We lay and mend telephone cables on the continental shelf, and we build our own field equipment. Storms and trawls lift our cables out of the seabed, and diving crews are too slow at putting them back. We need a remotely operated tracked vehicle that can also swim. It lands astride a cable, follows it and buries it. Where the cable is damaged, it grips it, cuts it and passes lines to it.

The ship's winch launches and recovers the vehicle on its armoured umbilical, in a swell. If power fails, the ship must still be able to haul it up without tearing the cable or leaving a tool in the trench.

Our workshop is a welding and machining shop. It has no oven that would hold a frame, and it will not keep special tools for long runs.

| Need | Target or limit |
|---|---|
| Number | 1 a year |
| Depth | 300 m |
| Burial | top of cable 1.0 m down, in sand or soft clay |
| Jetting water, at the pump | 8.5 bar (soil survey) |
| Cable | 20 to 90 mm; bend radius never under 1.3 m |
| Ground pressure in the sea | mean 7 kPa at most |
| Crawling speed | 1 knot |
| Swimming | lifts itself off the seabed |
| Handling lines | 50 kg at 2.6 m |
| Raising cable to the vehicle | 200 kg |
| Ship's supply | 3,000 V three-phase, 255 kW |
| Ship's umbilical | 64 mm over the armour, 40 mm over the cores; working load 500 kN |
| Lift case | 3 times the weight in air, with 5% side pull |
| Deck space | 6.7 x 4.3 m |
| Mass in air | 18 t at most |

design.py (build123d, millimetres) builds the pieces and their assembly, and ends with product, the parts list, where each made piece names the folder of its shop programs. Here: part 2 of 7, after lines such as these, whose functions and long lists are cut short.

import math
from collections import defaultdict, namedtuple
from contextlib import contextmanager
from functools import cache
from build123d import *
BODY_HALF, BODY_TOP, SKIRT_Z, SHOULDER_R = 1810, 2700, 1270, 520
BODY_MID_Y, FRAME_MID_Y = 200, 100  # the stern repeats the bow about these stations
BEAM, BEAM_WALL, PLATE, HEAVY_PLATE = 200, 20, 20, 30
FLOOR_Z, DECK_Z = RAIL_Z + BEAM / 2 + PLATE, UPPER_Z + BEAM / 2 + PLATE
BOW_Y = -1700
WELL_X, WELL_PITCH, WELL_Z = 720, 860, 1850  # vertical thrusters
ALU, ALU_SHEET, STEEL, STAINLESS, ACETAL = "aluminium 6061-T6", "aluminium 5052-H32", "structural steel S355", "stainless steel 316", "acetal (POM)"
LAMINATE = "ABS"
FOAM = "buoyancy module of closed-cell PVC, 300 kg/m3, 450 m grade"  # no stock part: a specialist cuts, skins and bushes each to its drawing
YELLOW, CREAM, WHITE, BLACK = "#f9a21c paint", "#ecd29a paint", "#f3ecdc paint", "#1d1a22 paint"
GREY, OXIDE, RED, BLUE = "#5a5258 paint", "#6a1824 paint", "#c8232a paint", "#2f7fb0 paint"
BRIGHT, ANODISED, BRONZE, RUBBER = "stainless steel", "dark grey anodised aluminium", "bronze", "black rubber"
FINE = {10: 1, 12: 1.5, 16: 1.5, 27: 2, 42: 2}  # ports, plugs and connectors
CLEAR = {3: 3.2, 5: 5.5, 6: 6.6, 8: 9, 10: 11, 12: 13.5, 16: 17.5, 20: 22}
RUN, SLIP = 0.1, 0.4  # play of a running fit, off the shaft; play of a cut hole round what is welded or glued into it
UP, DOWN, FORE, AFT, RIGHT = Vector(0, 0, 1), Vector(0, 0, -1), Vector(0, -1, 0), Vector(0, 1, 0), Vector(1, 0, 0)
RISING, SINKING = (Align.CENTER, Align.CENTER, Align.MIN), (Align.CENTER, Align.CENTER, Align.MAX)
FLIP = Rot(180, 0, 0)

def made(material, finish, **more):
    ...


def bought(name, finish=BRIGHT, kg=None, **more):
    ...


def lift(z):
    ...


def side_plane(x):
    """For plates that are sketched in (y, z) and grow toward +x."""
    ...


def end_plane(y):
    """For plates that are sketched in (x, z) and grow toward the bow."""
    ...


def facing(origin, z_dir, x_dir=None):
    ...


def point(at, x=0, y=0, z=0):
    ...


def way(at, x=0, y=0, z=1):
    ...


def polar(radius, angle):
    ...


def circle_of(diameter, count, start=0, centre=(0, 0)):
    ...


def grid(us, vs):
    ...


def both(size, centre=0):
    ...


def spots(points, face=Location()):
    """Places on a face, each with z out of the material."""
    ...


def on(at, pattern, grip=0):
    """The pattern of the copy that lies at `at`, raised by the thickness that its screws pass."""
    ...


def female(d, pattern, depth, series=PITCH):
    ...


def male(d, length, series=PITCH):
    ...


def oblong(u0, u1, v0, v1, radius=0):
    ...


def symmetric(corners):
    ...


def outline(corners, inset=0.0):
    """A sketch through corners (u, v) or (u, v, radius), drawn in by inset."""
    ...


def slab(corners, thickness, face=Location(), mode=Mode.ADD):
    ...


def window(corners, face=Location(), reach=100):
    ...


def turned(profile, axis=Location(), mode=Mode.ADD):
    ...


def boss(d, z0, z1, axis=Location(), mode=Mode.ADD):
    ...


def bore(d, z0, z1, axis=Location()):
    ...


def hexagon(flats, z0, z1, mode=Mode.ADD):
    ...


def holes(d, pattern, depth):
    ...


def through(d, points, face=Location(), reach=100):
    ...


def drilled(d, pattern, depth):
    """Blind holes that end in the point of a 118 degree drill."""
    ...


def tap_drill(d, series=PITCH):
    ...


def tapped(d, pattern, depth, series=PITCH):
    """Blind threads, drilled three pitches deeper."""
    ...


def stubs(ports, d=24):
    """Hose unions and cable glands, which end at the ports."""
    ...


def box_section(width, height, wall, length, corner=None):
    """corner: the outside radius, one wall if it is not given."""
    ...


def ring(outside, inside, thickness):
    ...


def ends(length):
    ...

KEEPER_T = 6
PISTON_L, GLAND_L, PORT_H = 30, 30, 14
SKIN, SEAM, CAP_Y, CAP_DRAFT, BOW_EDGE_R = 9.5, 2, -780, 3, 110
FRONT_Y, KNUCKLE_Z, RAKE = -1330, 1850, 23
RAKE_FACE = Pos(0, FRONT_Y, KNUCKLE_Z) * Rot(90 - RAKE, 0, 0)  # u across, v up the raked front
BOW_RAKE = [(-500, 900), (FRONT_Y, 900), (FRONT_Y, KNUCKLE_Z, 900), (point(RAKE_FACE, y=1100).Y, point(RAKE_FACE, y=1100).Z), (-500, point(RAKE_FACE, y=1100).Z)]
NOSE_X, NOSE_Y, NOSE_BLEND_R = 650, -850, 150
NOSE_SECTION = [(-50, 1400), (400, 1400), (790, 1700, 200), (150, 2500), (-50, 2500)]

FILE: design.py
DRUM_SECTION, DRUM_AXIS = [(-50, 0), (365, 0), (325, 450, 60), (0, 490), (-50, 490)], Pos(0, -1390, 1520) * Rot(0, 0, 90)
HOOD_SECTION, HOOD_AXIS = [(-50, 0), (330, 0), (172, 960), (-50, 960)], Pos(0, -1320, 1780) * Rot(-RAKE, 0, 0) * Rot(0, 0, 90)
HOOD_TOP, HOOD_EDGE_R, COWL_BLEND_RS = Pos(0, -1250, 2450) * Rot(5, 0, 0), 30, (25, 12)
COWL_HALF, COWL_Z, FAIRING_Z, SKIRT_X = 390, 1635, 1485, 1230
NOTCH_FACE, NOTCH = Pos(0, -1115, 2460) * Rot(40, 0, 0), oblong(-175, 175, 0, 600, 30)
DRUM_VENT = oblong(-170, 170, -795, -615, 30)  # cut from the same side as the notch
HOSE_PORTS = {"left": [(-1070, 680, 110, 60), (-680, 500, 130, 50), (-500, 495, 80, 50)], "right": [(1340, 380, 50, 40)]}  # u, v, length, width
FAIRING_SCREWS = spots([(480, 740), (850, 740), (1300, 740), (1580, 300)], RAKE_FACE) + spots([(1420, 1580), (1620, 1580)], end_plane(FRONT_Y))
COWL_PORT, COWL_PORT_D = [DRUM_AXIS * Rot(0, 0, 40) * facing((-355, 0, 230), -RIGHT)], 60
COWL_SCREWS = spots(grid(both(330), (620, 760)), RAKE_FACE)
NOSE_LEGS = [(Vector(*corner) - Vector(*NOSE_SECTION[2][:2])).normalized() for corner in NOSE_SECTION[1:4:2]]
NOSE_R = NOSE_SECTION[2][2]
NOSE_CENTRE = Vector(*NOSE_SECTION[2][:2]) + (NOSE_LEGS[0] + NOSE_LEGS[1]) * NOSE_R / NOSE_LEGS[0].cross(NOSE_LEGS[1]).length
CHIN_SCREWS = [Pos(x, NOSE_Y - NOSE_CENTRE.X, NOSE_CENTRE.Y) * Rot(110, 0, 0) * lift(NOSE_R) for x in both(360)]  # the cowl's lower corners
MIDSHIP_L = 2 * (BODY_MID_Y - CAP_Y)
ROOF_HALF, PANEL_LIP = 1188, 100
WELL_YS = both(WELL_PITCH / 2, BODY_MID_Y)
SCREW_YS = [y + step for y in WELL_YS for step in both(200)]
PANEL_SCREW_Z, PANEL_SCREW_X, ROOF_SCREW_X = 2000, 1240, 1140
RECESS = oblong(-110, 1110, 1470, 1815, 40)
PINGER_FACE, PINGER_BOLTS = facing((-BODY_HALF, 930, 2130), -RIGHT, FORE), grid(both(72), [0])
SILL_SCREWS = [(y, DECK_Z - PLATE / 2) for y in (-700, -430, -160, 1145)]
MAST_AT, MAST_D, MAST_WALL, MAST_FOOT_Z, MAST_TOP_Z, MAST_DISC_T = (1605, -560), 160, 5, 2400, 2710, 20
MAST_GAP_ANGLES = (37, 65)
SKIRT_H, SKIRT_SCREWS = FAIRING_Z - SEAM - SKIRT_Z, grid((1320, 1600), both(50))
FLOAT_X, CHANNEL_HALF, NICHE_X, NICHE_TOP, WELL_D = 202, 350, 1420, 1840, 716
FLOAT_TOP, FLOAT_MARGIN, PYLON_TOP, TIE_SEAT_Z = BODY_TOP - SKIN, 38, 2000, 2560
SIDE_TIES, BOW_TIES, CENTRE_TIES = grid([1300], both(290)), [(500, -800), (1300, -800)], grid(both(280), both(770, BODY_MID_Y))


def mirrored(places):
    return [facing((-p.position.X, p.position.Y, p.position.Z), (-way(p).X, way(p).Y, way(p).Z)) for p in places]


def other_hand(part):
    with BuildPart() as piece:
        add(part)
        mirror(about=Plane.YZ, mode=Mode.REPLACE)
    return piece.part


def hull_section(inset):
    """The body's cross section, run on below the skirt."""
    return symmetric([(BODY_HALF - inset, SKIRT_Z - 200), (BODY_HALF - inset, BODY_TOP - inset, SHOULDER_R - inset)])


def half_outline(corners, inset):
    """The part of an outline that turns about u = 0."""
    whole = outline(corners, inset)
    with BuildSketch() as half:
        add(whole)
        Rectangle(5000, 10000, align=(Align.MIN, Align.CENTER), mode=Mode.INTERSECT)
    return half.sketch


def front_rim(body, back):
    """The edges where the front meets the sides and the top."""
    boxes = [(edge, edge.bounding_box()) for edge in body.edges()]
    return [edge for edge, box in boxes if box.max.Y < back - 1 and box.max.Z > SKIRT_Z and (box.size.X < BODY_HALF or box.min.Z > BODY_TOP - 100)]


def nose_form(inset):
    bulge = Plane((NOSE_X, NOSE_Y, 0), x_dir=FORE, z_dir=-RIGHT) * half_outline(NOSE_SECTION, inset)
    with BuildPart() as nose:
        extrude(bulge, NOSE_X, dir=-RIGHT)
        revolve(bulge, Axis((NOSE_X, NOSE_Y, 0), UP), 85)
        mirror(about=Plane.YZ)
    return nose.part


@cache
def bow_form(inset):
    """The bow as one solid, inset from its outer face: a raked front with rounded edges and a bulged nose."""
    nose = nose_form(inset)
    with BuildPart() as bow:
        slab(hull_section(inset), 700, end_plane(CAP_Y + 20))
        draft(bow.faces().filter_by(Axis.Y, reverse=True), Plane(end_plane(CAP_Y)), CAP_DRAFT)
        extrude(Plane.YZ * outline(BOW_RAKE, inset), 2000, both=True, mode=Mode.INTERSECT)
        fillet(front_rim(bow, CAP_Y), BOW_EDGE_R - inset)
        add(nose)
        fillet(bow.edges(Select.NEW), NOSE_BLEND_R + inset)
    return bow.part


@cache
def cowl_form(inset):
    """The middle of the bow with the cowl on it: an upright drum, and a hood that leans back with the rake."""
    with BuildPart() as hood:
        revolve(HOOD_AXIS * (Plane.XZ * half_outline(HOOD_SECTION, inset)), Axis.Z.located(HOOD_AXIS))
        split(bisect_by=Plane(HOOD_TOP * lift(-inset)), keep=Keep.BOTTOM)
        fillet(hood.faces().sort_by(Axis.Z)[-1].edges(), HOOD_EDGE_R - inset)
    with BuildPart() as drum:
        revolve(DRUM_AXIS * (Plane.XZ * half_outline(DRUM_SECTION, inset)), Axis.Z.located(DRUM_AXIS))
    with BuildPart() as middle:
        slab(oblong(*both(COWL_HALF + 160), COWL_Z - 35, BODY_TOP + 100), 1600, end_plane(CAP_Y + 80))
    with BuildPart() as bow:
        add(bow_form(inset) & middle.part)
        for bulge, radius in zip((drum, hood), COWL_BLEND_RS):
            add(bulge.part & middle.part)
            fillet([edge for edge in bow.edges(Select.NEW) if edge.bounding_box().max.Z > COWL_Z - 34], radius + inset)
    return bow.part


def skin_of(form, x0, x1, z0):
    """The skin of a form between these trim lines."""
    add(form(0))
    slab(oblong(x0, x1, z0, BODY_TOP + 100), 1500, end_plane(CAP_Y - SEAM), Mode.INTERSECT)
    add(form(SKIN), mode=Mode.SUBTRACT)


def hose_ports(side):
    with BuildSketch() as ports:
        for u, v, length, width in HOSE_PORTS[side]:
            with Locations((u, v)):
                SlotOverall(length, width)
    return ports.sketch


@cache
def plain_fairing():
    with BuildPart() as piece:
        skin_of(bow_form, COWL_HALF + SEAM, BODY_HALF + 100, FAIRING_Z)
        holes(CLEAR[8], FAIRING_SCREWS, SKIN)
    return piece.part


@made(LAMINATE, YELLOW)
def make_right_fairing():
    with BuildPart() as piece:
        add(plain_fairing())
        extrude(RAKE_FACE * hose_ports("right"), 60, both=True, mode=Mode.SUBTRACT)
    return piece.part


@made(LAMINATE, YELLOW)
def make_left_fairing():
    with BuildPart() as piece:
        add(other_hand(plain_fairing()))
        extrude(RAKE_FACE * hose_ports("left"), 60, both=True, mode=Mode.SUBTRACT)
    return piece.part


@cache
def plain_cowl():
    with BuildPart() as piece:
        skin_of(cowl_form, -COWL_HALF, COWL_HALF, COWL_Z)
    return piece.part


@made(LAMINATE, YELLOW)
def make_cowl():
    with BuildPart() as piece:
        add(plain_cowl())
        window(NOTCH, NOTCH_FACE, 300)
        window(DRUM_VENT, NOTCH_FACE, 300)
        holes(CLEAR[8], COWL_SCREWS + CHIN_SCREWS, SKIN + 1)
        holes(COWL_PORT_D, COWL_PORT, 30)
    return piece.part


SKIRT_CORNER_X = BODY_HALF - (CAP_Y - FRONT_Y) * math.tan(math.radians(CAP_DRAFT))
SKIRT_RETURN = 545


@made(LAMINATE, YELLOW)
def make_skirt():
    """Sketched in plan, about its middle height."""
    lean, miter = 90 - CAP_DRAFT, SKIN * math.tan(math.radians(45 - CAP_DRAFT / 2))
    end = Vector(SKIRT_CORNER_X, FRONT_Y) + Vector(*polar(SKIRT_RETURN, lean))
    inner_end = end + Vector(*polar(SKIN, lean + 90))
    with BuildPart() as piece:
        slab([(SKIRT_X, FRONT_Y), (SKIRT_CORNER_X, FRONT_Y, BOW_EDGE_R), (end.X, end.Y), (inner_end.X, inner_end.Y),
              (SKIRT_CORNER_X - miter, FRONT_Y + SKIN, BOW_EDGE_R - SKIN), (SKIRT_X, FRONT_Y + SKIN)], SKIRT_H, lift(-SKIRT_H / 2))
        through(CLEAR[8], SKIRT_SCREWS, end_plane(FRONT_Y))
    return piece.part


@made(LAMINATE, YELLOW)
def make_right_side_panel():
    lip, centre = BODY_HALF - SHOULDER_R - PANEL_LIP, Pos(BODY_HALF - SHOULDER_R, BODY_TOP - SHOULDER_R)
    with BuildPart() as piece:
        slab([(BODY_HALF, SKIRT_Z), (BODY_HALF, BODY_TOP, SHOULDER_R), (lip, BODY_TOP), (lip, FLOAT_TOP), (BODY_HALF - SKIN, FLOAT_TOP, SHOULDER_R - SKIN),
              (BODY_HALF - SKIN, SKIRT_Z)], MIDSHIP_L, end_plane(CAP_Y + MIDSHIP_L))
        window(RECESS, side_plane(BODY_HALF))
        window([(0, 0), *(polar(2 * SHOULDER_R, angle) for angle in MAST_GAP_ANGLES)], end_plane(MAST_AT[1]) * centre, MAST_D / 2 + 5)
        through(CLEAR[8], grid(SCREW_YS, [PANEL_SCREW_Z]) + SILL_SCREWS, side_plane(BODY_HALF))
        through(CLEAR[8], grid([PANEL_SCREW_X], SCREW_YS), lift(BODY_TOP))
        through(TAG_HOLE_D, TAG_EYES, side_plane(BODY_HALF))
    return piece.part


@made(LAMINATE, YELLOW)
def make_left_side_panel():
    with BuildPart() as piece:
        add(other_hand(make_right_side_panel()))
        through(CLEAR[8], PINGER_BOLTS, PINGER_FACE)
    return piece.part


@bought("relocation pinger with its own battery, in a moulded cone", CREAM, 1.8)
def make_pinger():
    with BuildPart() as piece:
        slab(oblong(-88, 88, -25, 25, 12), GEAR_FOOT_T)
        slab(oblong(-15, 15, -25, 25), 50)
        turned([(0, -45), (55, -45, 4), (55, -20), (16, 190, 4), (0, 190)], lift(70) * Rot(-90, 0, 0))
        through(CLEAR[8], PINGER_BOLTS)
    return piece.part


INTAKE_D, MESH, MESHES, GRATING_BAR, GRATING_H, FIXING_T = 660, (32, 100), (23, 8), 3, 40, 5
GRATING = [count * pitch + GRATING_BAR for count, pitch in zip(MESHES, MESH)]
GRATING_AT, GRATING_BOLTS = Pos(WELL_X, 0, FLOAT_TOP - GRATING_H), grid(both(9 * MESH[0]), both(3.5 * MESH[1]))
ROOF_SCREWS = grid(both(ROOF_SCREW_X), SCREW_YS) + grid([0], WELL_YS)
TAG_STEP, TAG_Z, TAG_BOSS_D, TAG_BOSS_L, TAG_HOLE_D = 130, 2140, 50, 60, 54
TAG_EYES, TAG_BOSS_X = [(y + TAG_STEP, TAG_Z) for y in WELL_YS], BODY_HALF + SEAM - TAG_BOSS_L
TAG_POST = [(1110, DECK_Z), (NICHE_X - 10, DECK_Z), (NICHE_X - 10, TAG_Z - 80, 120), (TAG_BOSS_X, TAG_Z - 45), (TAG_BOSS_X, TAG_Z + 45), (1310, TAG_Z + 45, 60)]


@made(LAMINATE, YELLOW)
def make_roof_panel():  # with the intakes of the vertical thrusters
    with BuildPart() as piece:
        slab(oblong(*both(ROOF_HALF), CAP_Y, CAP_Y + MIDSHIP_L), SKIN)
        through(INTAKE_D, grid(both(WELL_X), WELL_YS))
        through(CLEAR[8], ROOF_SCREWS)
    return piece.part


@bought("banded aluminium walkway grating, bearing bars 40 x 3, mesh 32 x 100, with four fixing plates", ANODISED, material=ALU)
def make_well_grating():
    """It lies in a rebate of the buoyancy under the roof, and bears a person over a thruster's well."""
    with BuildPart() as piece:
        Box(*GRATING, GRATING_H, align=RISING)
        with GridLocations(MESH[0], 0, MESHES[0], 1):
            Box(MESH[0] - GRATING_BAR, GRATING[1] - 2 * GRATING_BAR, GRATING_H, align=RISING, mode=Mode.SUBTRACT)
        with Locations(lift(GRATING_H)), GridLocations(0, MESH[1], 1, MESHES[1] - 1):
            Box(GRATING[0], GRATING_BAR, 10, align=SINKING)
        with Locations(*GRATING_BOLTS):
            Box(MESH[0], 40, FIXING_T, align=RISING)
        through(CLEAR[8], GRATING_BOLTS)
    return piece.part


@bought("eye bolt DIN 580 M20, stainless, for a tag line of 5 kN", CREAM, 0.45, threads=male(20, 30))
def make_tag_eye():
    with BuildPart() as piece:
        boss(20, -30, 0)
        boss(40, 0, 14)
        boss(72, -8, 8, end_plane(0) * Pos(0, 37))
        through(40, [(0, 37)], end_plane(0))
    return piece.part


@made(ALU, BLACK)
def make_tag_post():
    """It leads a tag line's pull through a slot in the buoyancy to the deck."""
    return plain_plate(TAG_POST)


@made(ALU, CREAM)
def make_tag_boss():
    with BuildPart() as piece:
        boss(TAG_BOSS_D, 0, TAG_BOSS_L)
        tapped(20, [lift(TAG_BOSS_L)], 35)
    return piece.part


SIDE_INSERTS = spots(grid((ROOF_SCREW_X, PANEL_SCREW_X), both(200)), lift(FLOAT_TOP)) + spots(grid(both(200), [PANEL_SCREW_Z]), side_plane(BODY_HALF - SKIN))
SIDE_INSERTS += spots(PINGER_BOLTS, Rot(0, 0, 180) * Pos(0, -WELL_YS[1]) * PINGER_FACE * lift(-SKIN)) + spots(GRATING_BOLTS, GRATING_AT)
MAST_INSERT = [Pos(MAST_AT[0], MAST_AT[1] - WELL_YS[0], MAST_FOOT_Z)]
BOW_INSERTS = on(Location(), FAIRING_SCREWS + COWL_SCREWS[2:] + CHIN_SCREWS[1:], -SKIN)
CENTRE_INSERTS = spots(grid([0], WELL_YS), lift(FLOAT_TOP))


def tie_holes(points):
    holes(20, spots(points, lift(BODY_TOP)), BODY_TOP)
    holes(90, spots(points, lift(BODY_TOP)), BODY_TOP - TIE_SEAT_Z)


@bought(FOAM + ", side", BLACK, 236, threads=female(8, SIDE_INSERTS, 25))
def make_side_float():
    """About the middle of its thruster well."""
    with BuildPart() as piece:
        slab([(CHANNEL_HALF, DECK_Z), (NICHE_X, DECK_Z), (NICHE_X, NICHE_TOP), (BODY_HALF - SKIN, NICHE_TOP), (BODY_HALF - SKIN, FLOAT_TOP, SHOULDER_R), (CHANNEL_HALF, FLOAT_TOP)],
             WELL_PITCH - SEAM, end_plane((WELL_PITCH - SEAM) / 2))
        through(WELL_D, [(WELL_X, 0)], reach=BODY_TOP)
        window(oblong(0, WELL_X, *both(210)), reach=BODY_TOP)
        slab(oblong(*both(GRATING[0] / 2 + 4), *both(GRATING[1] / 2 + 4)), GRATING_H, GRATING_AT, Mode.SUBTRACT)
        tie_holes(SIDE_TIES)
        holes(8, SIDE_INSERTS, 25)
        for y in both(TAG_STEP):
            window(oblong(TAG_POST[0][0] - 20, BODY_HALF, DECK_Z, TAG_Z + 50), end_plane(y), PLATE / 2 + 1)
            window(oblong(TAG_POST[0][0] - 20, BODY_HALF, DECK_Z, DECK_Z + 20), end_plane(y), 30)  # room for the weld
            window(oblong(TAG_BOSS_X - 20, BODY_HALF, DECK_Z, TAG_Z + 50), end_plane(y), 30)
    return piece.part


MAST_CABLE = (0, 45)


@bought(FOAM + ", right mast", BLACK, 235, threads=female(8, SIDE_INSERTS, 25) + female(10, MAST_INSERT, 30))
def make_right_mast_float():
    with BuildPart() as piece:
        add(make_side_float())
        bore(MAST_D + 4, 0, 400, MAST_INSERT[0])
        bore(24, -600, 0, MAST_INSERT[0] * Pos(*MAST_CABLE))
        holes(10, MAST_INSERT, 30)
    return piece.part


@bought(FOAM + ", left mast", BLACK, 235, threads=female(8, mirrored(SIDE_INSERTS), 25) + female(10, mirrored(MAST_INSERT), 30))
def make_left_mast_float():
    return other_hand(make_right_mast_float())


@bought(FOAM + ", right corner", BLACK, 303, threads=female(8, BOW_INSERTS, 25))
def make_right_corner_float():
    back, rake = WELL_YS[0] - WELL_PITCH / 2 - SEAM, RAKE_FACE * lift(-SKIN)
    knuckle, top = KNUCKLE_Z - SKIN * math.tan(math.radians(RAKE / 2)), point(rake, y=1100)
    nose, lining = nose_form(2 * SKIN), nose_form(SKIN)
    with BuildPart() as pad:
        boss(40, -3 * SKIN, 0, CHIN_SCREWS[1])
        add(lining, mode=Mode.INTERSECT)
    with BuildPart() as piece:
        slab(hull_section(FLOAT_MARGIN), 1000, end_plane(back))
        slab([(back, 900), (FRONT_Y + SKIN, 900), (FRONT_Y + SKIN, knuckle, 1100), (top.Y, top.Z), (back, top.Z)], 4000, side_plane(-2000), Mode.INTERSECT)
        fillet(front_rim(piece, back), BOW_EDGE_R)
        add([nose, pad.part])
        slab(oblong(FLOAT_X, BODY_HALF, DECK_Z, BODY_TOP), 1000, end_plane(back), Mode.INTERSECT)
        tie_holes(BOW_TIES)
        holes(8, BOW_INSERTS, 25)
    return piece.part


@bought(FOAM + ", left corner", BLACK, 303, threads=female(8, mirrored(BOW_INSERTS), 25))
def make_left_corner_float():
    return other_hand(make_right_corner_float())


@bought(FOAM + ", centre", BLACK, 247, threads=female(8, CENTRE_INSERTS, 25))
def make_centre_float():
    with BuildPart() as piece:
        slab(oblong(*both(CHANNEL_HALF - SEAM), *both(WELL_PITCH - SEAM, BODY_MID_Y), 20), FLOAT_TOP - PYLON_TOP, lift(PYLON_TOP))
        tie_holes(CENTRE_TIES)
        holes(8, CENTRE_INSERTS, 25)
    return piece.part


STERN_FLOAT = [(WELL_YS[1] + WELL_PITCH / 2, DECK_Z), (2020, DECK_Z, 30), (2020, 1935, 30), (1850, 1960), (1540, 2380), (1420, 2380), (1345, 2670, 30), (WELL_YS[1] + WELL_PITCH / 2, 2670)]
STERN_FLOAT_BOLTS = grid([70], (1530, 1670))


@bought(FOAM + ", stern", BLACK, 69)
def make_stern_float():
    """It fills the stern cowl, and is slid over the lift post from the side."""
    seats = spots(symmetric(STERN_FLOAT_BOLTS), lift(BODY_TOP))
    with BuildPart() as piece:
        slab(STERN_FLOAT, 2 * (FLOAT_X - SEAM), side_plane(SEAM - FLOAT_X))
        window(oblong(-FLOAT_X, BEAM / 2 + SEAM, *both(BEAM / 2 + 8, POST_YS[2])), reach=BODY_TOP)
        window(oblong(-FLOAT_X, BEAM / 2 + 20, *both(BEAM / 2 + 20, POST_YS[2])), reach=DECK_Z + 20)  # room for the weld
        holes(20, seats, BODY_TOP)
        holes(84, seats, BODY_TOP - DECK_Z - BELLY_T)
    return piece.part


TIE_L = 1115


@bought(f"ROD M16x{TIE_L}")
def make_tie_rod():
    with BuildPart() as piece:
        boss(16, -TIE_L, 0)
    return piece.part


@made(STAINLESS, BRIGHT)
def make_tie_washer():
    return ring(80, CLEAR[16], KEEPER_T)


# ---------------------------------------------------------------- masts
MAST_L = MAST_TOP_Z - MAST_FOOT_Z - 2 * MAST_DISC_T
CAGE_BARS, CAGE_H, CAGE_CAP_D, CAGE_BAR = circle_of(126, 4, 45), 210, 220, 14


@made(ALU, YELLOW)
def make_mast_tube():
    return ring(MAST_D, MAST_D - 2 * MAST_WALL, MAST_L)


@made(ALU, YELLOW)
def make_mast_foot():
    with BuildPart() as piece:
        boss(MAST_D, 0, MAST_DISC_T)
        through(CLEAR[10], [(0, 0)])
        through(24, [MAST_CABLE])
    return piece.part


@made(ALU, YELLOW)
def make_mast_top():
    with BuildPart() as piece:
        boss(MAST_D, 0, MAST_DISC_T)
        through(20, [(0, 0)])
    return piece.part


@made(ALU, GREY)
def make_cage_bar():
    with BuildPart() as piece:
        boss(CAGE_BAR, 0, CAGE_H)
        tapped(6, [lift(CAGE_H)], 18)
    return piece.part


@made(STAINLESS, BRIGHT)
def make_cage_cap():
    with BuildPart() as piece:
        boss(CAGE_CAP_D, 0, KEEPER_T)
        through(CLEAR[6], CAGE_BARS)
    return piece.part


@bought("acoustic transponder with its own 30-day battery, trickle-charged at 24 V 5 W, M20 bulkhead stem", BLACK, 2.5, threads=male(20, 20))
def make_transponder():
    with BuildPart() as piece:
        turned([(0, -20), (10, -20), (10, 0), (45, 0), (45, 30), (42, 33), (42, 172), (50, 178), (50, 196, 3), (0, 196)])
    return piece.part


@bought("xenon recovery strobe with its own 5-day battery, trickle-charged at 24 V 5 W, M20 bulkhead stem", GREY, 1.5, threads=male(20, 20))
def make_strobe():
    with BuildPart() as piece:
        turned([(0, -20), (10, -20), (10, 0), (50, 0), (50, 80, 5), (40, 80), (40, 178, 6), (0, 178)])
    return piece.part


# ---------------------------------------------------------------- power: motors, pumps, tanks, all
MOTOR_AT, WATER_PUMP_AT, SHAFT_H = (725, 1450), (620, -900), 215
MOTOR_FEET, WATER_PUMP_FEET = grid(both(140), both(150)), grid(both(130), both(90))
PUMP_FACE, PUMP_PILOT, PUMP_BOLTS = end_plane(-440) * Pos(0, SHAFT_H), 127, circle_of(181, 2)  # SAE J744 C two-bolt flange
TRANSFORMER_YS, TRANSFORMER_FEET, RESERVOIR_FEET, FEET_T = both(650, BODY_MID_Y), grid(both(190), both(60)), grid(both(210), both(50)), 12
TERMINATION_BOLTS, TERMINATION_Z, EARTH_STUD, EARTH_LUG_T, EARTH_LUG_L = grid(both(55), both(125)), 2620, (-60, -260), 3, 40
POWER_MOTOR_NAME = "oil-filled submersible induction motor 110 kW 3000 V three-phase 1800 rpm, with compensator and winding thermostat"
OIL_PUMP_NAME = "pressure-compensated axial piston pump 140 cc 210 bar, SAE C, with flange seal, and relief valve and filter head in its outlet block"
WATER_PUMP_NAME = "centrifugal jetting pump 2650 l/min 8.5 bar, with strainer, hydraulic motor, 170 l/min flow regulator and pilot-operated start valve with twin ports"
POWER_SHAFT_D, PUMP_SHAFT_D, PUMP_SPLINE = 70, 38, 30
MOTOR_GLAND, THERMOSTAT_SOCKET = ([PUMP_FACE * Pos(0, v, -880 - PORT_H) * FLIP] for v in (100, 160))
OIL_PUMP_PORTS = [*spots([(-38, 95), (38, 95), (0, 25), (0, -75)], lift(310 + PORT_H)), facing((0, 130 + PORT_H, 200), AFT)]  # three outlets, inlet, drain
FILTER_HEAD, FILTER_THREAD, FILTER_STUD = [facing((0, -130, 270), FORE)], 42, 24  # all three outlets lie behind it
VOLUTE_Y, OUTLET_H, OUTLET_TURN, OUTLET_W, OUTLET_T = -90, SHAFT_H + 155, 45, 110, 112  # the outlet leaves the top of the volute, and gives its hose room to flex
WATER_OUTLET = facing((180, VOLUTE_Y + 20, OUTLET_H), (*polar(1, OUTLET_TURN), 0), UP)
PILOT_PORTS, PILOT_TWINS = (spots(grid([u], (175, 205)), lift(SHAFT_H + 70 + PORT_H)) for u in (15, -15))
WATER_PUMP_PORTS = [*(facing((u, 270 + PORT_H, SHAFT_H), AFT) for u in (30, -30)), *PILOT_PORTS, Pos(0, 240, SHAFT_H + 70 + PORT_H)]  # feed, return, two pilots, drain
TRANSFORMER_PORTS = [facing((s * (155 + PORT_H), 0, 250), s * RIGHT) for s in (-1, 1)]
PORT_BLOCK_ZS = (130, 200)
RESERVOIR_MAINS = [facing((276, y, PORT_BLOCK_ZS[0] - PORT_H), DOWN) for y in (150, 215, -135, -190)]  # on each side: the outlet and three returns
RESERVOIR_DRAINS = [facing((x, y, PORT_BLOCK_ZS[0] - PORT_H), DOWN) for x, y in [*grid((260, 292), (-238, 262)), (276, -268)]] + spots(grid([276], both(260)), lift(PORT_BLOCK_ZS[1] + PORT_H))
RESERVOIR_RELIEF = [facing((250, -268, PORT_BLOCK_ZS[0] - PORT_H), DOWN)]
TERMINATION_PORTS = [*(facing((u, 105 + PORT_H, 80), AFT) for u in (-80, 80, -28, 28)), facing((115 + PORT_H, 55, 70), RIGHT), facing((-145, 55, 20), DOWN)]


@bought(POWER_MOTOR_NAME, GREY, 410, threads=female(16, spots(MOTOR_FEET, FLIP), 30) + female(16, spots(PUMP_BOLTS, PUMP_FACE), 30))
def make_power_motor():
    with BuildPart() as piece:
        turned([(0, 0), (205, 0, 5), (205, -50), (195, -50), (195, -830), (205, -830), (205, -880, 15), (0, -880)], PUMP_FACE)
        slab(oblong(-170, 170, -300, 300, 20), 70)
        stubs(MOTOR_GLAND, 50)
        stubs(THERMOSTAT_SOCKET)
        bore(PUMP_PILOT, -14, 0, PUMP_FACE)
        bore(POWER_SHAFT_D + RUN, -840, 0, PUMP_FACE)
        bore(222, -720, -160, PUMP_FACE)
        holes(16, spots(MOTOR_FEET, FLIP) + spots(PUMP_BOLTS, PUMP_FACE), 30)
    return piece.part


@bought(POWER_MOTOR_NAME, "steel", 180)
def make_power_rotor():
    with BuildPart() as piece:
        boss(220, -719.9, -160.1)
        boss(POWER_SHAFT_D, -830, -16)
        hexagon(PUMP_SPLINE, -70, 0, Mode.SUBTRACT)
    return piece.part


@bought(OIL_PUMP_NAME, "steel", 12)
def make_pump_rotor():
    """Shaft and cylinder block."""
    with BuildPart() as piece:
        hexagon(PUMP_SPLINE - RUN, -62, -14)
        boss(PUMP_SHAFT_D, -14, 120)
        boss(116, 110.1, 259.9)
        holes(22, spots(circle_of(80, 9), lift(260)), 100)
    return piece.part

@bought(OIL_PUMP_NAME, BLACK, 60, threads=female(FILTER_THREAD, FILTER_HEAD, FILTER_STUD + 4, FINE))
def make_oil_pump():
    with BuildPart() as piece:
        turned([(0, -12), (PUMP_PILOT / 2 - 0.03, -12, 1), (PUMP_PILOT / 2 - 0.03, 0), (70, 0), (70, 90), (0, 90)])
        slab(symmetric([(40, -72), (112, -18, 12), (112, 18, 12), (40, 72)]), PLATE)
        slab(oblong(-72, 72, -130, 130, 40), 230, lift(80))
        stubs(OIL_PUMP_PORTS[:3], 48)
        stubs(OIL_PUMP_PORTS[3:4], 66)
        stubs(OIL_PUMP_PORTS[4:])
        through(CLEAR[16], PUMP_BOLTS)
        bore(PUMP_SHAFT_D + RUN, -12, 110)
        bore(120, 110, 260)
        holes(FILTER_THREAD, FILTER_HEAD, FILTER_STUD + 4)
    return piece.part


@bought("screw-in pressure filter bowl with element, 10 um 250 l/min 210 bar", BLACK, 9, threads=male(FILTER_THREAD, FILTER_STUD, FINE))
def make_pump_filter():
    """It is changed from the tunnel."""
    with BuildPart() as piece:
        turned([(0, -FILTER_STUD), (FILTER_THREAD / 2, -FILTER_STUD), (FILTER_THREAD / 2, 0), (55, 0, 3), (55, 240, 20), (0, 240)])
        hexagon(36, 240, 260)
    return piece.part


@bought(WATER_PUMP_NAME + ", right-hand", BLACK, 260, threads=female(16, spots(WATER_PUMP_FEET, FLIP), 30))
def make_right_water_pump():
    axis, (back, front) = end_plane(0) * Pos(0, SHAFT_H), both(70, -VOLUTE_Y)
    inner, outer = (point(WATER_OUTLET, 0, v, -PORT_H) for v in both(OUTLET_W / 2))
    with BuildPart() as piece:
        turned([(0, -270), (65, -270, 8), (65, -150), (100, -150), (100, back), (200, back, 35), (200, front, 35), (140, front), (140, 300, 20), (0, 300)], axis)
        slab(oblong(-160, 160, -120, 120, 20), 60)
        slab([(0, VOLUTE_Y - OUTLET_W / 2), (182, VOLUTE_Y - OUTLET_W / 2, 60), (outer.X, outer.Y), (inner.X, inner.Y), (0, inner.Y)], OUTLET_T, lift(OUTLET_H) * centred(OUTLET_T))
        stubs([WATER_OUTLET], 108)
        stubs(WATER_PUMP_PORTS[:2], 48)
        slab(oblong(-30, 30, 155, 258, 6), 70, lift(SHAFT_H))
        stubs(WATER_PUMP_PORTS[2:] + PILOT_TWINS)
        holes(16, spots(WATER_PUMP_FEET, FLIP), 30)
    return piece.part


@bought(WATER_PUMP_NAME + ", left-hand", BLACK, 260, threads=female(16, spots(WATER_PUMP_FEET, FLIP), 30))
def make_left_water_pump():
    return other_hand(make_right_water_pump())


@bought("oil-filled subsea transformer and rectifier 3000 V to 24 V 1.5 kW, with primary fuses, 32 A outlet fuse and compensator", GREY, 130)
def make_transformer():
    with BuildPart() as piece:
        slab(oblong(-215, 215, -90, 90, 20), FEET_T)
        turned([(0, 0), (155, 0), (155, 330), (170, 330), (170, 370, 4), (0, 370)])
        through(CLEAR[12], TRANSFORMER_FEET)
        stubs(TRANSFORMER_PORTS)
    return piece.part


@bought("spring-compensated hydraulic reservoir 70 l, filled, with level and temperature sensor", GREY, 170)
def make_reservoir():
    with BuildPart() as piece:
        slab(oblong(-235, 235, -280, 280, 20), FEET_T)
        slab(oblong(-90, 90, -280, 280), 70)
        turned([(0, -330), (192, -330, 10), (192, -295), (180, -295), (180, 295), (192, 295), (192, 330, 10), (0, 330)], end_plane(0) * Pos(0, SHAFT_H))
        for x, y in grid(both(235), both(198)):
            slab(oblong(*both(80, x), *both(90, y), 10), PORT_BLOCK_ZS[1] - PORT_BLOCK_ZS[0], lift(PORT_BLOCK_ZS[0]))
        for ports, d in ((RESERVOIR_MAINS[:1], 66), (RESERVOIR_MAINS[1:], 48), (RESERVOIR_DRAINS + RESERVOIR_RELIEF, 24)):
            stubs(ports + mirrored(ports), d)
        through(CLEAR[12], RESERVOIR_FEET)
    return piece.part


@bought("oil-filled umbilical termination box 3000 V, with separate terminals for two motor circuits and an instrument circuit", "#4a3430 paint", 22)
def make_termination_box():
    with BuildPart() as piece:
        slab(oblong(-78, 78, -140, 140, 10), FEET_T)
        slab(oblong(-115, 115, -105, 105, 20), 110, lift(FEET_T))
        slab(oblong(-122, 122, -110, 110, 24), 12, lift(FEET_T + 110))
        through(CLEAR[12], TERMINATION_BOLTS)
        stubs(TERMINATION_PORTS[:5])
        boss(64, -90, 0, TERMINATION_PORTS[5])
    return piece.part


@bought("tinned cable lug 16 mm2, M12", kg=0.02)
def make_earth_lug():
    with BuildPart() as piece:
        slab(oblong(-12, 12, -12, 24, 8), EARTH_LUG_T)
        boss(10, 0, 20, end_plane(EARTH_LUG_L) * Pos(0, 6))
        through(CLEAR[12], [(0, 0)])
    return piece.part


# ---------------------------------------------------------------- valve packs: six stations each, in an oil-filled case
MANIFOLD_L, MANIFOLD_W, MANIFOLD_H = 340, 250, 80
STATIONS = [50 * k - 125 for k in range(6)]
VALVE_SCREWS, VALVE_PT, VALVE_AB = [(-15.5, -21.5), (-16.25, 19), (16.25, 19), (15.5, -21.5)], 10.4, 8.75  # ISO 4401 size 03
OIL_WAY, GALLERY_Y, GALLERY_Z, WORK_PORT_Z, WORK_THREAD, MAIN_THREAD = 7, 26, 24, 55, 16, 27  # ISO 9974-1 ports, which seal on the block's ground faces
WORK_PORTS = [facing((x, s * MANIFOLD_W / 2, WORK_PORT_Z), (0, s, 0), UP) for x in STATIONS for s in (-1, 1)]
MAIN_PORTS, BLANK_PORTS = ([facing((s * MANIFOLD_L / 2, y, GALLERY_Z), (s, 0, 0), UP) for y in both(GALLERY_Y)] for s in (1, -1))
# P lies on the +x side of each station and joins the pump's gallery, at -y; T joins the tank's, at +y.
FEED_WAYS = [facing((x + s * VALVE_PT, 0, MANIFOLD_H), (0, s * GALLERY_Y, MANIFOLD_H - GALLERY_Z)) * lift(2) for x in STATIONS for s in (-1, 1)]
FEED_DEPTH, WORK_DEPTH, CROSS_D, CROSS_STEP, CROSS_DEPTH = 55, 30, 10, 90, 28
WORK_WAYS = spots(grid(STATIONS, both(VALVE_AB)), lift(MANIFOLD_H))
OIL_WAYS = [(CROSS_D, WORK_PORTS, CROSS_STEP), (OIL_WAY, on(Location(), WORK_PORTS, -CROSS_STEP), CROSS_DEPTH), (OIL_WAY + 0.5, WORK_WAYS, WORK_DEPTH), (OIL_WAY, FEED_WAYS, FEED_DEPTH)]
VALVE_THREADS = [p for x in STATIONS for p in spots(VALVE_SCREWS, Pos(x, 0, MANIFOLD_H))]
LID_SCREWS, MANIFOLD_FEET = grid((-155, 0, 155), both(117)), grid(both(150), both(80))
PACK_OUTLINE, PACK_CASE, PACK_H, LID_T, LID_PORTS = oblong(*both(MANIFOLD_L / 2), *both(MANIFOLD_W / 2), 5), (330, 220, 10), 100, 20, grid((0, 110, -60, -120), [0])
CASE_CORNER, CASE_SINK, CASE_PLAY, GASKET_W = 16, 4, 0.5, 7  # the case stands on its gaskets in a groove of the manifold and one of the lid
GASKET_FREE, GASKET_T = 2.5, 2  # squeezed by a fifth
COIL_PLUG, COIL_PLUG_Y, COIL_PLUG_TOP = 28, 60, 68
VALVE_NAME = "proportional 4/3 solenoid valve, ISO 4401-03, A and B to tank at centre, coils 24 V 0.8 A, spool "
HIGH_FLOW, MID_FLOW, LOW_FLOW = "Valve", "Ram valve", "Fine valve"
PACK_VALVES = {
    "left bow": {"bow thruster": HIGH_FLOW, "sensor arm": LOW_FLOW, "cutter arm": LOW_FLOW, "cutter": MID_FLOW, "grab": LOW_FLOW, "jet tool": MID_FLOW},
    "left side": {"track": HIGH_FLOW, "water pumps": MID_FLOW, "fore lift thruster": HIGH_FLOW, "aft lift thruster": HIGH_FLOW, "stern thruster": HIGH_FLOW, "tensioners": MID_FLOW},
    "right bow": {"bow thruster": HIGH_FLOW, "sensor arm": LOW_FLOW, "boom slew": LOW_FLOW, "boom shoulder": MID_FLOW, "boom fold": LOW_FLOW, "grab lift": MID_FLOW},
    "right side": {"track": HIGH_FLOW, "depressor": MID_FLOW, "fore lift thruster": HIGH_FLOW, "aft lift thruster": HIGH_FLOW, "stern thruster": HIGH_FLOW, "jet arms": MID_FLOW},
}
BOW_PACK_AT, SIDE_PACK_AT = (480, -1400), (1611, WELL_YS[1])
ELBOWS = {WORK_THREAD: dict(flats=22, reach=22, tail=36, bore=8), MAIN_THREAD: dict(flats=32, reach=30, tail=45, bore=17)}


def case_line(grown):
    """The middle line of the case's wall, grown outward."""
    length, width, wall = PACK_CASE
    return oblong(*both((length - wall) / 2 + grown), *both((width - wall) / 2 + grown), CASE_CORNER - wall / 2 + grown)


def case_band(width):
    return outline(case_line(width / 2)) - outline(case_line(-width / 2))


CASE_GROOVE_W = PACK_CASE[2] + 2 * CASE_PLAY


@made(ALU, ANODISED)
def make_manifold():
    with BuildPart() as piece:
        Box(MANIFOLD_L, MANIFOLD_W, MANIFOLD_H, align=RISING)
        extrude(lift(MANIFOLD_H - CASE_SINK) * case_band(CASE_GROOVE_W), CASE_SINK, mode=Mode.SUBTRACT)
        holes(tap_drill(MAIN_THREAD, FINE), MAIN_PORTS, MANIFOLD_L)
        holes(MAIN_THREAD, MAIN_PORTS + BLANK_PORTS, MAIN_THREAD + 4)
        tapped(WORK_THREAD, WORK_PORTS, WORK_THREAD + 4, FINE)
        for drilling in OIL_WAYS:
            drilled(*drilling)
        tapped(5, VALVE_THREADS, 12)
        tapped(6, spots(LID_SCREWS, lift(MANIFOLD_H)), 18)
        tapped(10, spots(MANIFOLD_FEET, FLIP), 24)
    return piece.part


def valve():
    with BuildPart() as piece:
        Box(45, 68, 42, align=RISING)
        boss(42, -98, 98, end_plane(0) * Pos(0, 24))
        slab(oblong(-23, 23, -34, 34), 10, lift(42), Mode.SUBTRACT)
        for y in both(COIL_PLUG_Y):
            slab(oblong(*both(COIL_PLUG / 2), *both(COIL_PLUG / 2, y)), 30, lift(COIL_PLUG_TOP - 30))
        through(CLEAR[5], VALVE_SCREWS)
    return piece.part


@bought(VALVE_NAME + "28 l/min at 10 bar", BLACK, 2.1)
def make_valve():
    """For thrusters and tracks: it passes 51 l/min at a drop of 33 bar."""
    return valve()


@bought(VALVE_NAME + "4.5 l/min at 10 bar", BLACK, 2.1)
def make_ram_valve():
    """For rams and pilots, which take 2 to 11 l/min."""
    return valve()


@bought(VALVE_NAME + "1 l/min at 10 bar", BLACK, 2.1)
def make_fine_valve():
    """For the rotary actuators, which take 0.3 to 1 l/min."""
    return valve()


@made(ALU, ANODISED)
def make_valve_case():
    with BuildPart() as piece:
        box_section(*PACK_CASE, PACK_H, CASE_CORNER)
    return piece.part


@made("rubber NBR", RUBBER)
def make_valve_gasket():
    with BuildPart() as piece:
        extrude(case_band(GASKET_W), GASKET_FREE)
    return piece.part


@made(ALU, ANODISED)
def make_valve_lid():
    """Drawn with its groove up, as it is milled."""
    with BuildPart() as piece:
        slab(PACK_OUTLINE, LID_T)
        extrude(lift(LID_T - CASE_SINK) * case_band(CASE_GROOVE_W), CASE_SINK, mode=Mode.SUBTRACT)
        through(CLEAR[6], LID_SCREWS)
        through(16, LID_PORTS)
    return piece.part


def elbow(d):
    flats, reach, tail, way_d = ELBOWS[d].values()
    with BuildPart() as piece:
        boss(d, -d, 0)
        hexagon(flats, 0, reach + flats / 2)
        boss(way_d + 10, 0, tail, lift(reach) * side_plane(0))
        bore(way_d + 1, -d, reach + way_d / 2 + 1)
        bore(way_d, 0, tail, lift(reach) * side_plane(0))
    return piece.part


@bought("swivel elbow with hose tail, on a stud M16 x 1.5 with captive face seal ISO 9974-2, stainless", kg=0.12, threads=male(WORK_THREAD, WORK_THREAD, FINE))
def make_elbow():
    return elbow(WORK_THREAD)


@bought("swivel elbow with hose tail, on a stud M27 x 2 with captive face seal ISO 9974-2, stainless", kg=0.38, threads=male(MAIN_THREAD, MAIN_THREAD, FINE))
def make_main_elbow():
    return elbow(MAIN_THREAD)


VENT_PLUG_L = 10


@bought("sealing plug M27 x 2 with captive face seal ISO 9974-4, stainless", kg=0.09, threads=male(MAIN_THREAD, 16, FINE))
def make_port_plug():
    with BuildPart() as piece:
        boss(MAIN_THREAD, -16, 0)
        boss(MAIN_THREAD + 5, 0, 4)
        hexagon(12, -4, 4, Mode.SUBTRACT)
    return piece.part


@bought("taper plug DIN 906 M12 x 1.5, stainless, pre-coated with thread sealant", kg=0.007, threads=male(12, VENT_PLUG_L, FINE))
def make_vent_plug():
    """It seals in its thread, and so needs no machined face. Its 1:16 taper is drawn parallel"""
    with BuildPart() as piece:
        boss(12, -VENT_PLUG_L, 0)
        hexagon(6, -5, 0, Mode.SUBTRACT)
    return piece.part


CONNECTOR_L, CONNECTOR_STEM, PIN_CIRCLE = 50, 16, 8.5


@bought("screw-in bellows oil compensator 0.25 l, 0.5 bar over the sea, O-ring stud M16 x 1.5", BLACK, 0.7, threads=male(16, CONNECTOR_STEM, FINE))
def make_lid_compensator():
    with BuildPart() as piece:
        hexagon(24, 0, 10)
        turned([(0, -CONNECTOR_STEM), (8, -CONNECTOR_STEM), (8, 10), (35, 10, 4), (35, 95, 4), (0, 95)])
    return piece.part


@bought("self-sealing oil fill coupling with cap, O-ring stud M16 x 1.5, stainless", kg=0.1, threads=male(16, CONNECTOR_STEM, FINE))
def make_fill_coupling():
    """Oil is pumped in until the bleed runs clear of air and the compensator is two thirds full."""
    with BuildPart() as piece:
        hexagon(22, 0, 10)
        turned([(0, -CONNECTOR_STEM), (8, -CONNECTOR_STEM), (8, 16), (10, 16), (10, 38, 2), (0, 38)])
    return piece.part


@bought("case relief valve 1 bar with bleed screw, O-ring stud M16 x 1.5, stainless", kg=0.08, threads=male(16, CONNECTOR_STEM, FINE))
def make_case_relief():
    with BuildPart() as piece:
        hexagon(22, 0, 18)
        turned([(0, -CONNECTOR_STEM), (8, -CONNECTOR_STEM), (8, 22), (4, 22), (4, 30, 1), (0, 30)])
    return piece.part


@bought("keyed wet-mate bulkhead connector M16 x 1.5 with its O-ring and plug, 16 ways", RUBBER, 0.15, threads=male(16, CONNECTOR_STEM, FINE))
def make_connector():
    with BuildPart() as piece:
        boss(16, -CONNECTOR_STEM, 0)
        hexagon(24, 0, 10)
        boss(26, 10, CONNECTOR_L)
    return piece.part


POWER_THREAD, POWER_CONNECTOR_L, POWER_PIN_CIRCLE = 27, 60, 12


@bought("keyed wet-mate bulkhead power connector M27 x 2 with its O-ring and plug, 2 ways of 50 A", RUBBER, 0.35, threads=male(POWER_THREAD, CONNECTOR_STEM, FINE))
def make_power_connector():
    with BuildPart() as piece:
        boss(POWER_THREAD, -CONNECTOR_STEM, 0)
        hexagon(36, 0, 12)
        boss(38, 12, POWER_CONNECTOR_L)
    return piece.part


# ---------------------------------------------------------------- emergency release, on the bow floor
# When its solenoid loses power under water, the accumulator opens the grab and the cutter, and raises the depressor and the jet tool: that takes 1.7 l, and leaves 97 bar over the sea at 300 m.
RELEASE_AT, RELEASE_FEET, RELEASE_D, RELEASE_L, RELEASE_H = (-300, -950), grid(both(70), both(235)), 160, 420, 230
RELEASE_PORTS = [facing((75 + PORT_H, y, z), RIGHT) for y, z in [*grid((-120, -40, 40), (210, 170)), *grid([120], (210, 170)), (160, 190)]]  # three pairs in and out; feed, tank, solenoid
RELEASE_PORTS += [facing((-PORT_H, y, 198), -RIGHT) for y in (-30, -120)]  # the cutter's pair, in and out, over the accumulator


@bought("hydraulic piston accumulator 6 l 210 bar on its safety block: charging check valve, normally open solenoid valve 24 V 8 W, 10 m depth interlock, four shuttle valves, gas precharged to 120 bar", BLACK, 38)
def make_release_unit():
    with BuildPart() as piece:
        slab(oblong(-88, 88, *both(RELEASE_L / 2 + 45), 12), FEET_T)
        turned([(0, -RELEASE_L / 2), (RELEASE_D / 2, -RELEASE_L / 2, 8), (RELEASE_D / 2, RELEASE_L / 2, 8), (0, RELEASE_L / 2)], end_plane(0) * Pos(0, RELEASE_D / 2 + FEET_T / 2))
        slab(oblong(0, 75, -150, 180, 6), RELEASE_H - RELEASE_D / 2, lift(RELEASE_D / 2))
        through(CLEAR[12], RELEASE_FEET)
        stubs(RELEASE_PORTS)
    return piece.part


# ---------------------------------------------------------------- electronics pods, in the side recesses
POD_AT, POD_H, POD_D, POD_BORE, POD_SEAT, POD_L = (SIDE_PACK_AT[0], -190), 150, 230, 196, 200, 520
CAP_FLANGE, CAP_SPIGOT, CAP_SCREWS, CAP_SOCKETS, POWER_SOCKET = 15, 40, circle_of(215, 6), [polar(68, angle) for angle in (90, 45)], [polar(68, 140)]
GROOVE_ZS, GROOVE_W, GROOVE_D, CORD = (-13, -27), 6.6, 192, 5
POD_TUBE = [(POD_BORE / 2, POD_L / 2 - 45), (POD_SEAT / 2, POD_L / 2 - 43), (POD_SEAT / 2, POD_L / 2 - 4), (POD_SEAT / 2 + 1.5, POD_L / 2), (POD_D / 2, POD_L / 2, 1)]
POD_TUBE += [(c[0], -c[1], *c[2:]) for c in POD_TUBE[::-1]]
POD_CAP = [(0, -CAP_SPIGOT), ((POD_SEAT - RUN) / 2, -CAP_SPIGOT, 2), ((POD_SEAT - RUN) / 2, 0), (122, 0, 1), (122, CAP_FLANGE, 2), (0, CAP_FLANGE)]
SADDLE_T, SADDLE_TOP, SADDLE_FEET = 25, 140, both(100)
TRAY_T, TRAY_W, TRAY_L, TRAY_Y, TRAY_LIP, TRAY_SCREWS = 2, 130, 432, -5, 30, grid(both(20), [13])
TRAY_SIDE, TRAY_SIDE_Y = 20, 5  # the height of its folded sides, and where they start
CARD_W, CARD_L, CARD_T, CARD_HOLES, CARD_ZS, STANDOFF_L = 110, 128, 1.6, grid(both(50), both(59)), (90, 225, 360), 8
VALVE_CARD_PLUGS = {"24 V in": (0, 54), "RS-485": (-8.5, 39), "potentiometers": (18, 33), "supply card": (0, -54), "A coils": (-45, -9), "B coils": (45, -9)}
SUPPLY_CARD_PLUGS = {"24 V in": (0, 56), "valve card": (-19.5, -54), "leak probe": (27, -54),
                     **{outlet: (23 * k - 34, 3.5) for k, outlet in enumerate(("lamp", "valve card 1", "valve card 2", "instruments"))}}
PROBE_AT, PROBE_L = (0, CARD_ZS[2] + SUPPLY_CARD_PLUGS["leak probe"][1]), 88


@made(ALU, ANODISED)
def make_pod_tube():
    with BuildPart() as piece:
        turned(POD_TUBE)
        tapped(6, [p for end in ends(POD_L) for p in spots(CAP_SCREWS, end)], 18)
    return piece.part


@made(ALU, ANODISED)
def make_pod_cap():
    with BuildPart() as piece:
        turned(POD_CAP)
        for z in GROOVE_ZS:
            turned(oblong(GROOVE_D / 2, POD_SEAT, *both(GROOVE_W / 2, z)), mode=Mode.SUBTRACT)
        through(CLEAR[6], CAP_SCREWS)
        for d, sockets in ((16, CAP_SOCKETS), (POWER_THREAD, POWER_SOCKET)):
            through(tap_drill(d, FINE), sockets)
            holes(d, spots(sockets, lift(CAP_FLANGE)), 20)
        tapped(6, [p * FLIP for p in spots(TRAY_SCREWS, lift(-CAP_SPIGOT))], 14)
    return piece.part


@bought(f"ORING {GROOVE_D}x{CORD}", RUBBER, material="rubber NBR")
def make_pod_seal():
    with BuildPart() as piece:
        Torus((GROOVE_D + CORD) / 2, CORD / 2)
    return piece.part


SADDLE_THREADS = [facing((u, -POD_H, SADDLE_T / 2), FORE) for u in SADDLE_FEET]
SADDLE_PINCH = [facing((0, SADDLE_TOP, SADDLE_T / 2), AFT)]


@made(ACETAL, "black plastic")
def make_pod_saddle():
    with BuildPart() as piece:
        slab(symmetric([(140, -POD_H), (140, SADDLE_TOP, 110)]), SADDLE_T)
        through(POD_D + SLIP, [(0, 0)])
        tapped(10, SADDLE_THREADS, 24)
        holes(10, SADDLE_PINCH, 40)
    return piece.part


@made(ALU_SHEET, "aluminium")
def make_card_tray():
    """It lies along y from the cap, with its lip and its sides turned up."""
    edge, outside = TRAY_W / 2 - TRAY_T, TRAY_W / 2 + 2 * TRAY_T
    side = [(edge, 0), (outside, 0, 2 * TRAY_T), (outside, TRAY_SIDE), (outside - TRAY_T, TRAY_SIDE), (outside - TRAY_T, TRAY_T, TRAY_T), (edge, TRAY_T)]
    with BuildPart() as piece:
        slab([(0, TRAY_LIP), (0, 0, 2 * TRAY_T), (TRAY_L, 0), (TRAY_L, TRAY_T), (TRAY_T, TRAY_T, TRAY_T), (TRAY_T, TRAY_LIP)], TRAY_W, side_plane(-TRAY_W / 2))
        slab(side, TRAY_L - TRAY_SIDE_Y, end_plane(TRAY_L))
        mirror(about=Plane.YZ)
        through(CLEAR[6], [(u, v - TRAY_Y) for u, v in TRAY_SCREWS], end_plane(0))
        through(4.2, [(u, v + z) for z in CARD_ZS for u, v in CARD_HOLES])
    return piece.part


@bought(f"STANDOFF M3x{STANDOFF_L}")
def make_standoff():
    return ring(4.2, 3, STANDOFF_L)


@bought("two-wire leak probe with sponge tip and adhesive foot", "white plastic", 0.01)
def make_leak_probe():
    with BuildPart() as piece:
        slab(oblong(-14, 14, -14, 14, 3), 3)
        turned([(0, 0), (5, 0), (5, PROBE_L - 12), (8, PROBE_L - 12), (8, PROBE_L, 2), (0, PROBE_L)])
    return piece.part


def card():
    with BuildPart() as piece:
        slab(oblong(*both(CARD_W / 2), *both(CARD_L / 2)), CARD_T)
        through(CLEAR[3], CARD_HOLES)
    return piece.part


@made("FR4", "green")
def make_valve_card():
    """An RS-485 node that drives the twelve coils of one valve pack and reads its joints' potentiometers."""
    return card()


@made("FR4", "green")
def make_supply_card():
    """It fuses and shares out the 24 V, switches a lamp, and watches the pod for water."""
    return card()


# ---------------------------------------------------------------- navigation and telemetry, behind the bow cowl
GYRO_AT, GYRO_D, GYRO_H, GYRO_FOOT = (0, -1560, 1615), 230, 365, (85, 105)
GYRO_FEET, GYRO_PORT = grid(both(GYRO_FOOT[0]), both(GYRO_FOOT[1])), [facing((0, GYRO_D / 2 + PORT_H, 290), AFT)]
BOTTLE_AT, BOTTLE_FEET, BOTTLE_H = (105, -1200), grid(both(70), both(70)), 300
BOTTLE_PORTS = spots(circle_of(90, 6) + circle_of(110, 6, 30), lift(BOTTLE_H + PORT_H))


def bottle(d, height, feet, ports):
    half_x, half_y = (reach + 13 for reach in max(feet))
    with BuildPart() as piece:
        slab(oblong(*both(half_x), *both(half_y), 12), GEAR_FOOT_T)
        turned([(0, 0), (d / 2, 0), (d / 2, height - 25), (d / 2 + 4, height - 25), (d / 2 + 4, height, 3), (0, height)])
        through(CLEAR[8], feet)
        stubs(ports)
    return piece.part


@bought("subsea gyrocompass with pitch and roll sensors, 24 V 25 W", WHITE, 18)
def make_gyrocompass():
    return bottle(GYRO_D, GYRO_H, GYRO_FEET, GYRO_PORT)


@bought("subsea telemetry multiplexer with two video channels, six-channel cable-tracker receiver, 16 inputs and a switched output, 24 V 25 W", ANODISED, 7)
def make_multiplexer():
    return bottle(136, BOTTLE_H, BOTTLE_FEET, BOTTLE_PORTS)


# ---------------------------------------------------------------- gear on the rack in the bow bay: x across, y up, z forward
RACK = end_plane(BOW_Y)
GEAR_FOOT_T = 10
RACK_GEAR = {  # places on the rack, and the screws of each foot
    "Lamp": (grid(both(610), [1540]), grid(both(25), [-105])),
    "Pressure filter": ([(-330, 1360)], grid(both(110), [-55])),
    "Sonar head": ([(-515, 1450), (-375, 1490)], grid([0], both(36))),
    "Pressure gauge": ([(-160, 1480)], grid(both(20), [55])),
    "Accumulator": ([(355, 1500)], grid(both(100), [-58])),
    "Compensator": ([(780, 1335)], grid(both(175), [-82])),
    "Junction box": ([(750, 1085)], grid(both(100), [98])),
    "Altimeter": ([(-72, 1333)], grid(both(14, -8), [84])),
}
JUNCTION_ROWS = [(-RIGHT, 135, (-45, 0, 45)), (AFT, 80, (-45, 0, 45)), (RIGHT, 135, (-45, 0, 45)), (AFT, 80, both(72))]
JUNCTION_PORTS = [facing(out * (reach + PORT_H) + out.cross(UP) * u + UP * z, out) for out, reach, row in JUNCTION_ROWS for u, z in grid(row, (28, 66))]


def gear_foot(name):
    screws = RACK_GEAR[name][1]
    us, vs = zip((0, 0), *screws)
    slab(oblong(min(us) - 14, max(us) + 14, min(vs) - 14, max(vs) + 14, 8), GEAR_FOOT_T)
    through(CLEAR[8], screws)


@bought("subsea flood lamp 24 V 250 W", WHITE, 3)
def make_lamp():
    with BuildPart() as piece:
        gear_foot("Lamp")
        turned([(0, 0), (42, 0), (42, 80), (70, 100), (86, 130), (90, 132), (90, 150), (82, 150), (66, 120), (40, 104), (20, 102), (20, 132, 8), (0, 132)])
    return piece.part


@bought("scanning sonar head 24 V 10 W", RED, 3)
def make_sonar_head():
    with BuildPart() as piece:
        gear_foot("Sonar head")
        turned([(0, 0), (18, 0), (18, 160), (68, 160, 12), (68, 225), (52, 250), (30, 258), (30, 250), (0, 250)])
    return piece.part


def lying_vessel(name, profile, height):
    with BuildPart() as piece:
        gear_foot(name)
        turned(profile, lift(height) * side_plane(0))
        for u, _ in RACK_GEAR[name][1]:
            slab(oblong(u - 12, u + 12, -14, 14), height)
    return piece.part


@bought("hydraulic pressure filter 10 um 210 bar", BLUE, 9)
def make_pressure_filter():
    return lying_vessel("Pressure filter", [(0, -205), (38, -205, 4), (38, -150), (34, -150), (34, 10), (38, 10), (38, 40), (34, 40), (34, 150), (38, 150), (38, 205, 4), (0, 205)], 110)


@bought("oil-filled subsea pressure gauge 250 bar", WHITE, 0.9)
def make_pressure_gauge():
    with BuildPart() as piece:
        gear_foot("Pressure gauge")
        turned([(0, 0), (34, 0), (34, 58), (38, 58), (38, 70, 2), (31, 70), (31, 66), (0, 66)])
    return piece.part


@bought("hydraulic piston accumulator 1 l 210 bar", WHITE, 7)
def make_accumulator():
    return lying_vessel("Accumulator", [(0, -165), (22, -165), (22, -80), (40, -80, 4), (40, 155, 4), (0, 155)], 70)


@bought("bellows oil compensator 3 l, 0.5 bar over the sea", BLACK, 8)
def make_compensator():
    folds = [corner for k in range(-5, 5) for corner in ((52, 30 * k), (65, 30 * k + 11), (65, 30 * k + 19))]
    return lying_vessel("Compensator", [(0, -195), (62, -195, 4), (62, -155), *folds, (52, 150), (62, 155), (62, 195, 4), (0, 195)], 95)


@bought("oil-filled junction box, 24 V instrument lines", "#f0cd82 paint", 9)
def make_junction_box():
    with BuildPart() as piece:
        gear_foot("Junction box")
        slab(oblong(-135, 135, -80, 80, 12), 90)
        slab(oblong(-35, 55, -65, 65, 15), 96)
        stubs(JUNCTION_PORTS, 18)
    return piece.part


@bought("depth sensor and echo altimeter for a remote transducer, 24 V 5 W", "#d9a040 paint", 3)
def make_altimeter():
    with BuildPart() as piece:
        gear_foot("Altimeter")
        slab(oblong(-46, 46, -66, 66, 10), 150)
    return piece.part


# Under the bow beam: the altimeter's transducer, with open water below it in every pose, and two lamps aimed where the cable is gripped and cut.
TRANSDUCER_AT, WORK_LAMPS_AT, KEEL_GEAR_BOLTS, WORK_LAMP_TOE, WORK_LAMP_DIP = (-590, -1600), (900, -1620), grid([0], both(48)), 15, 22
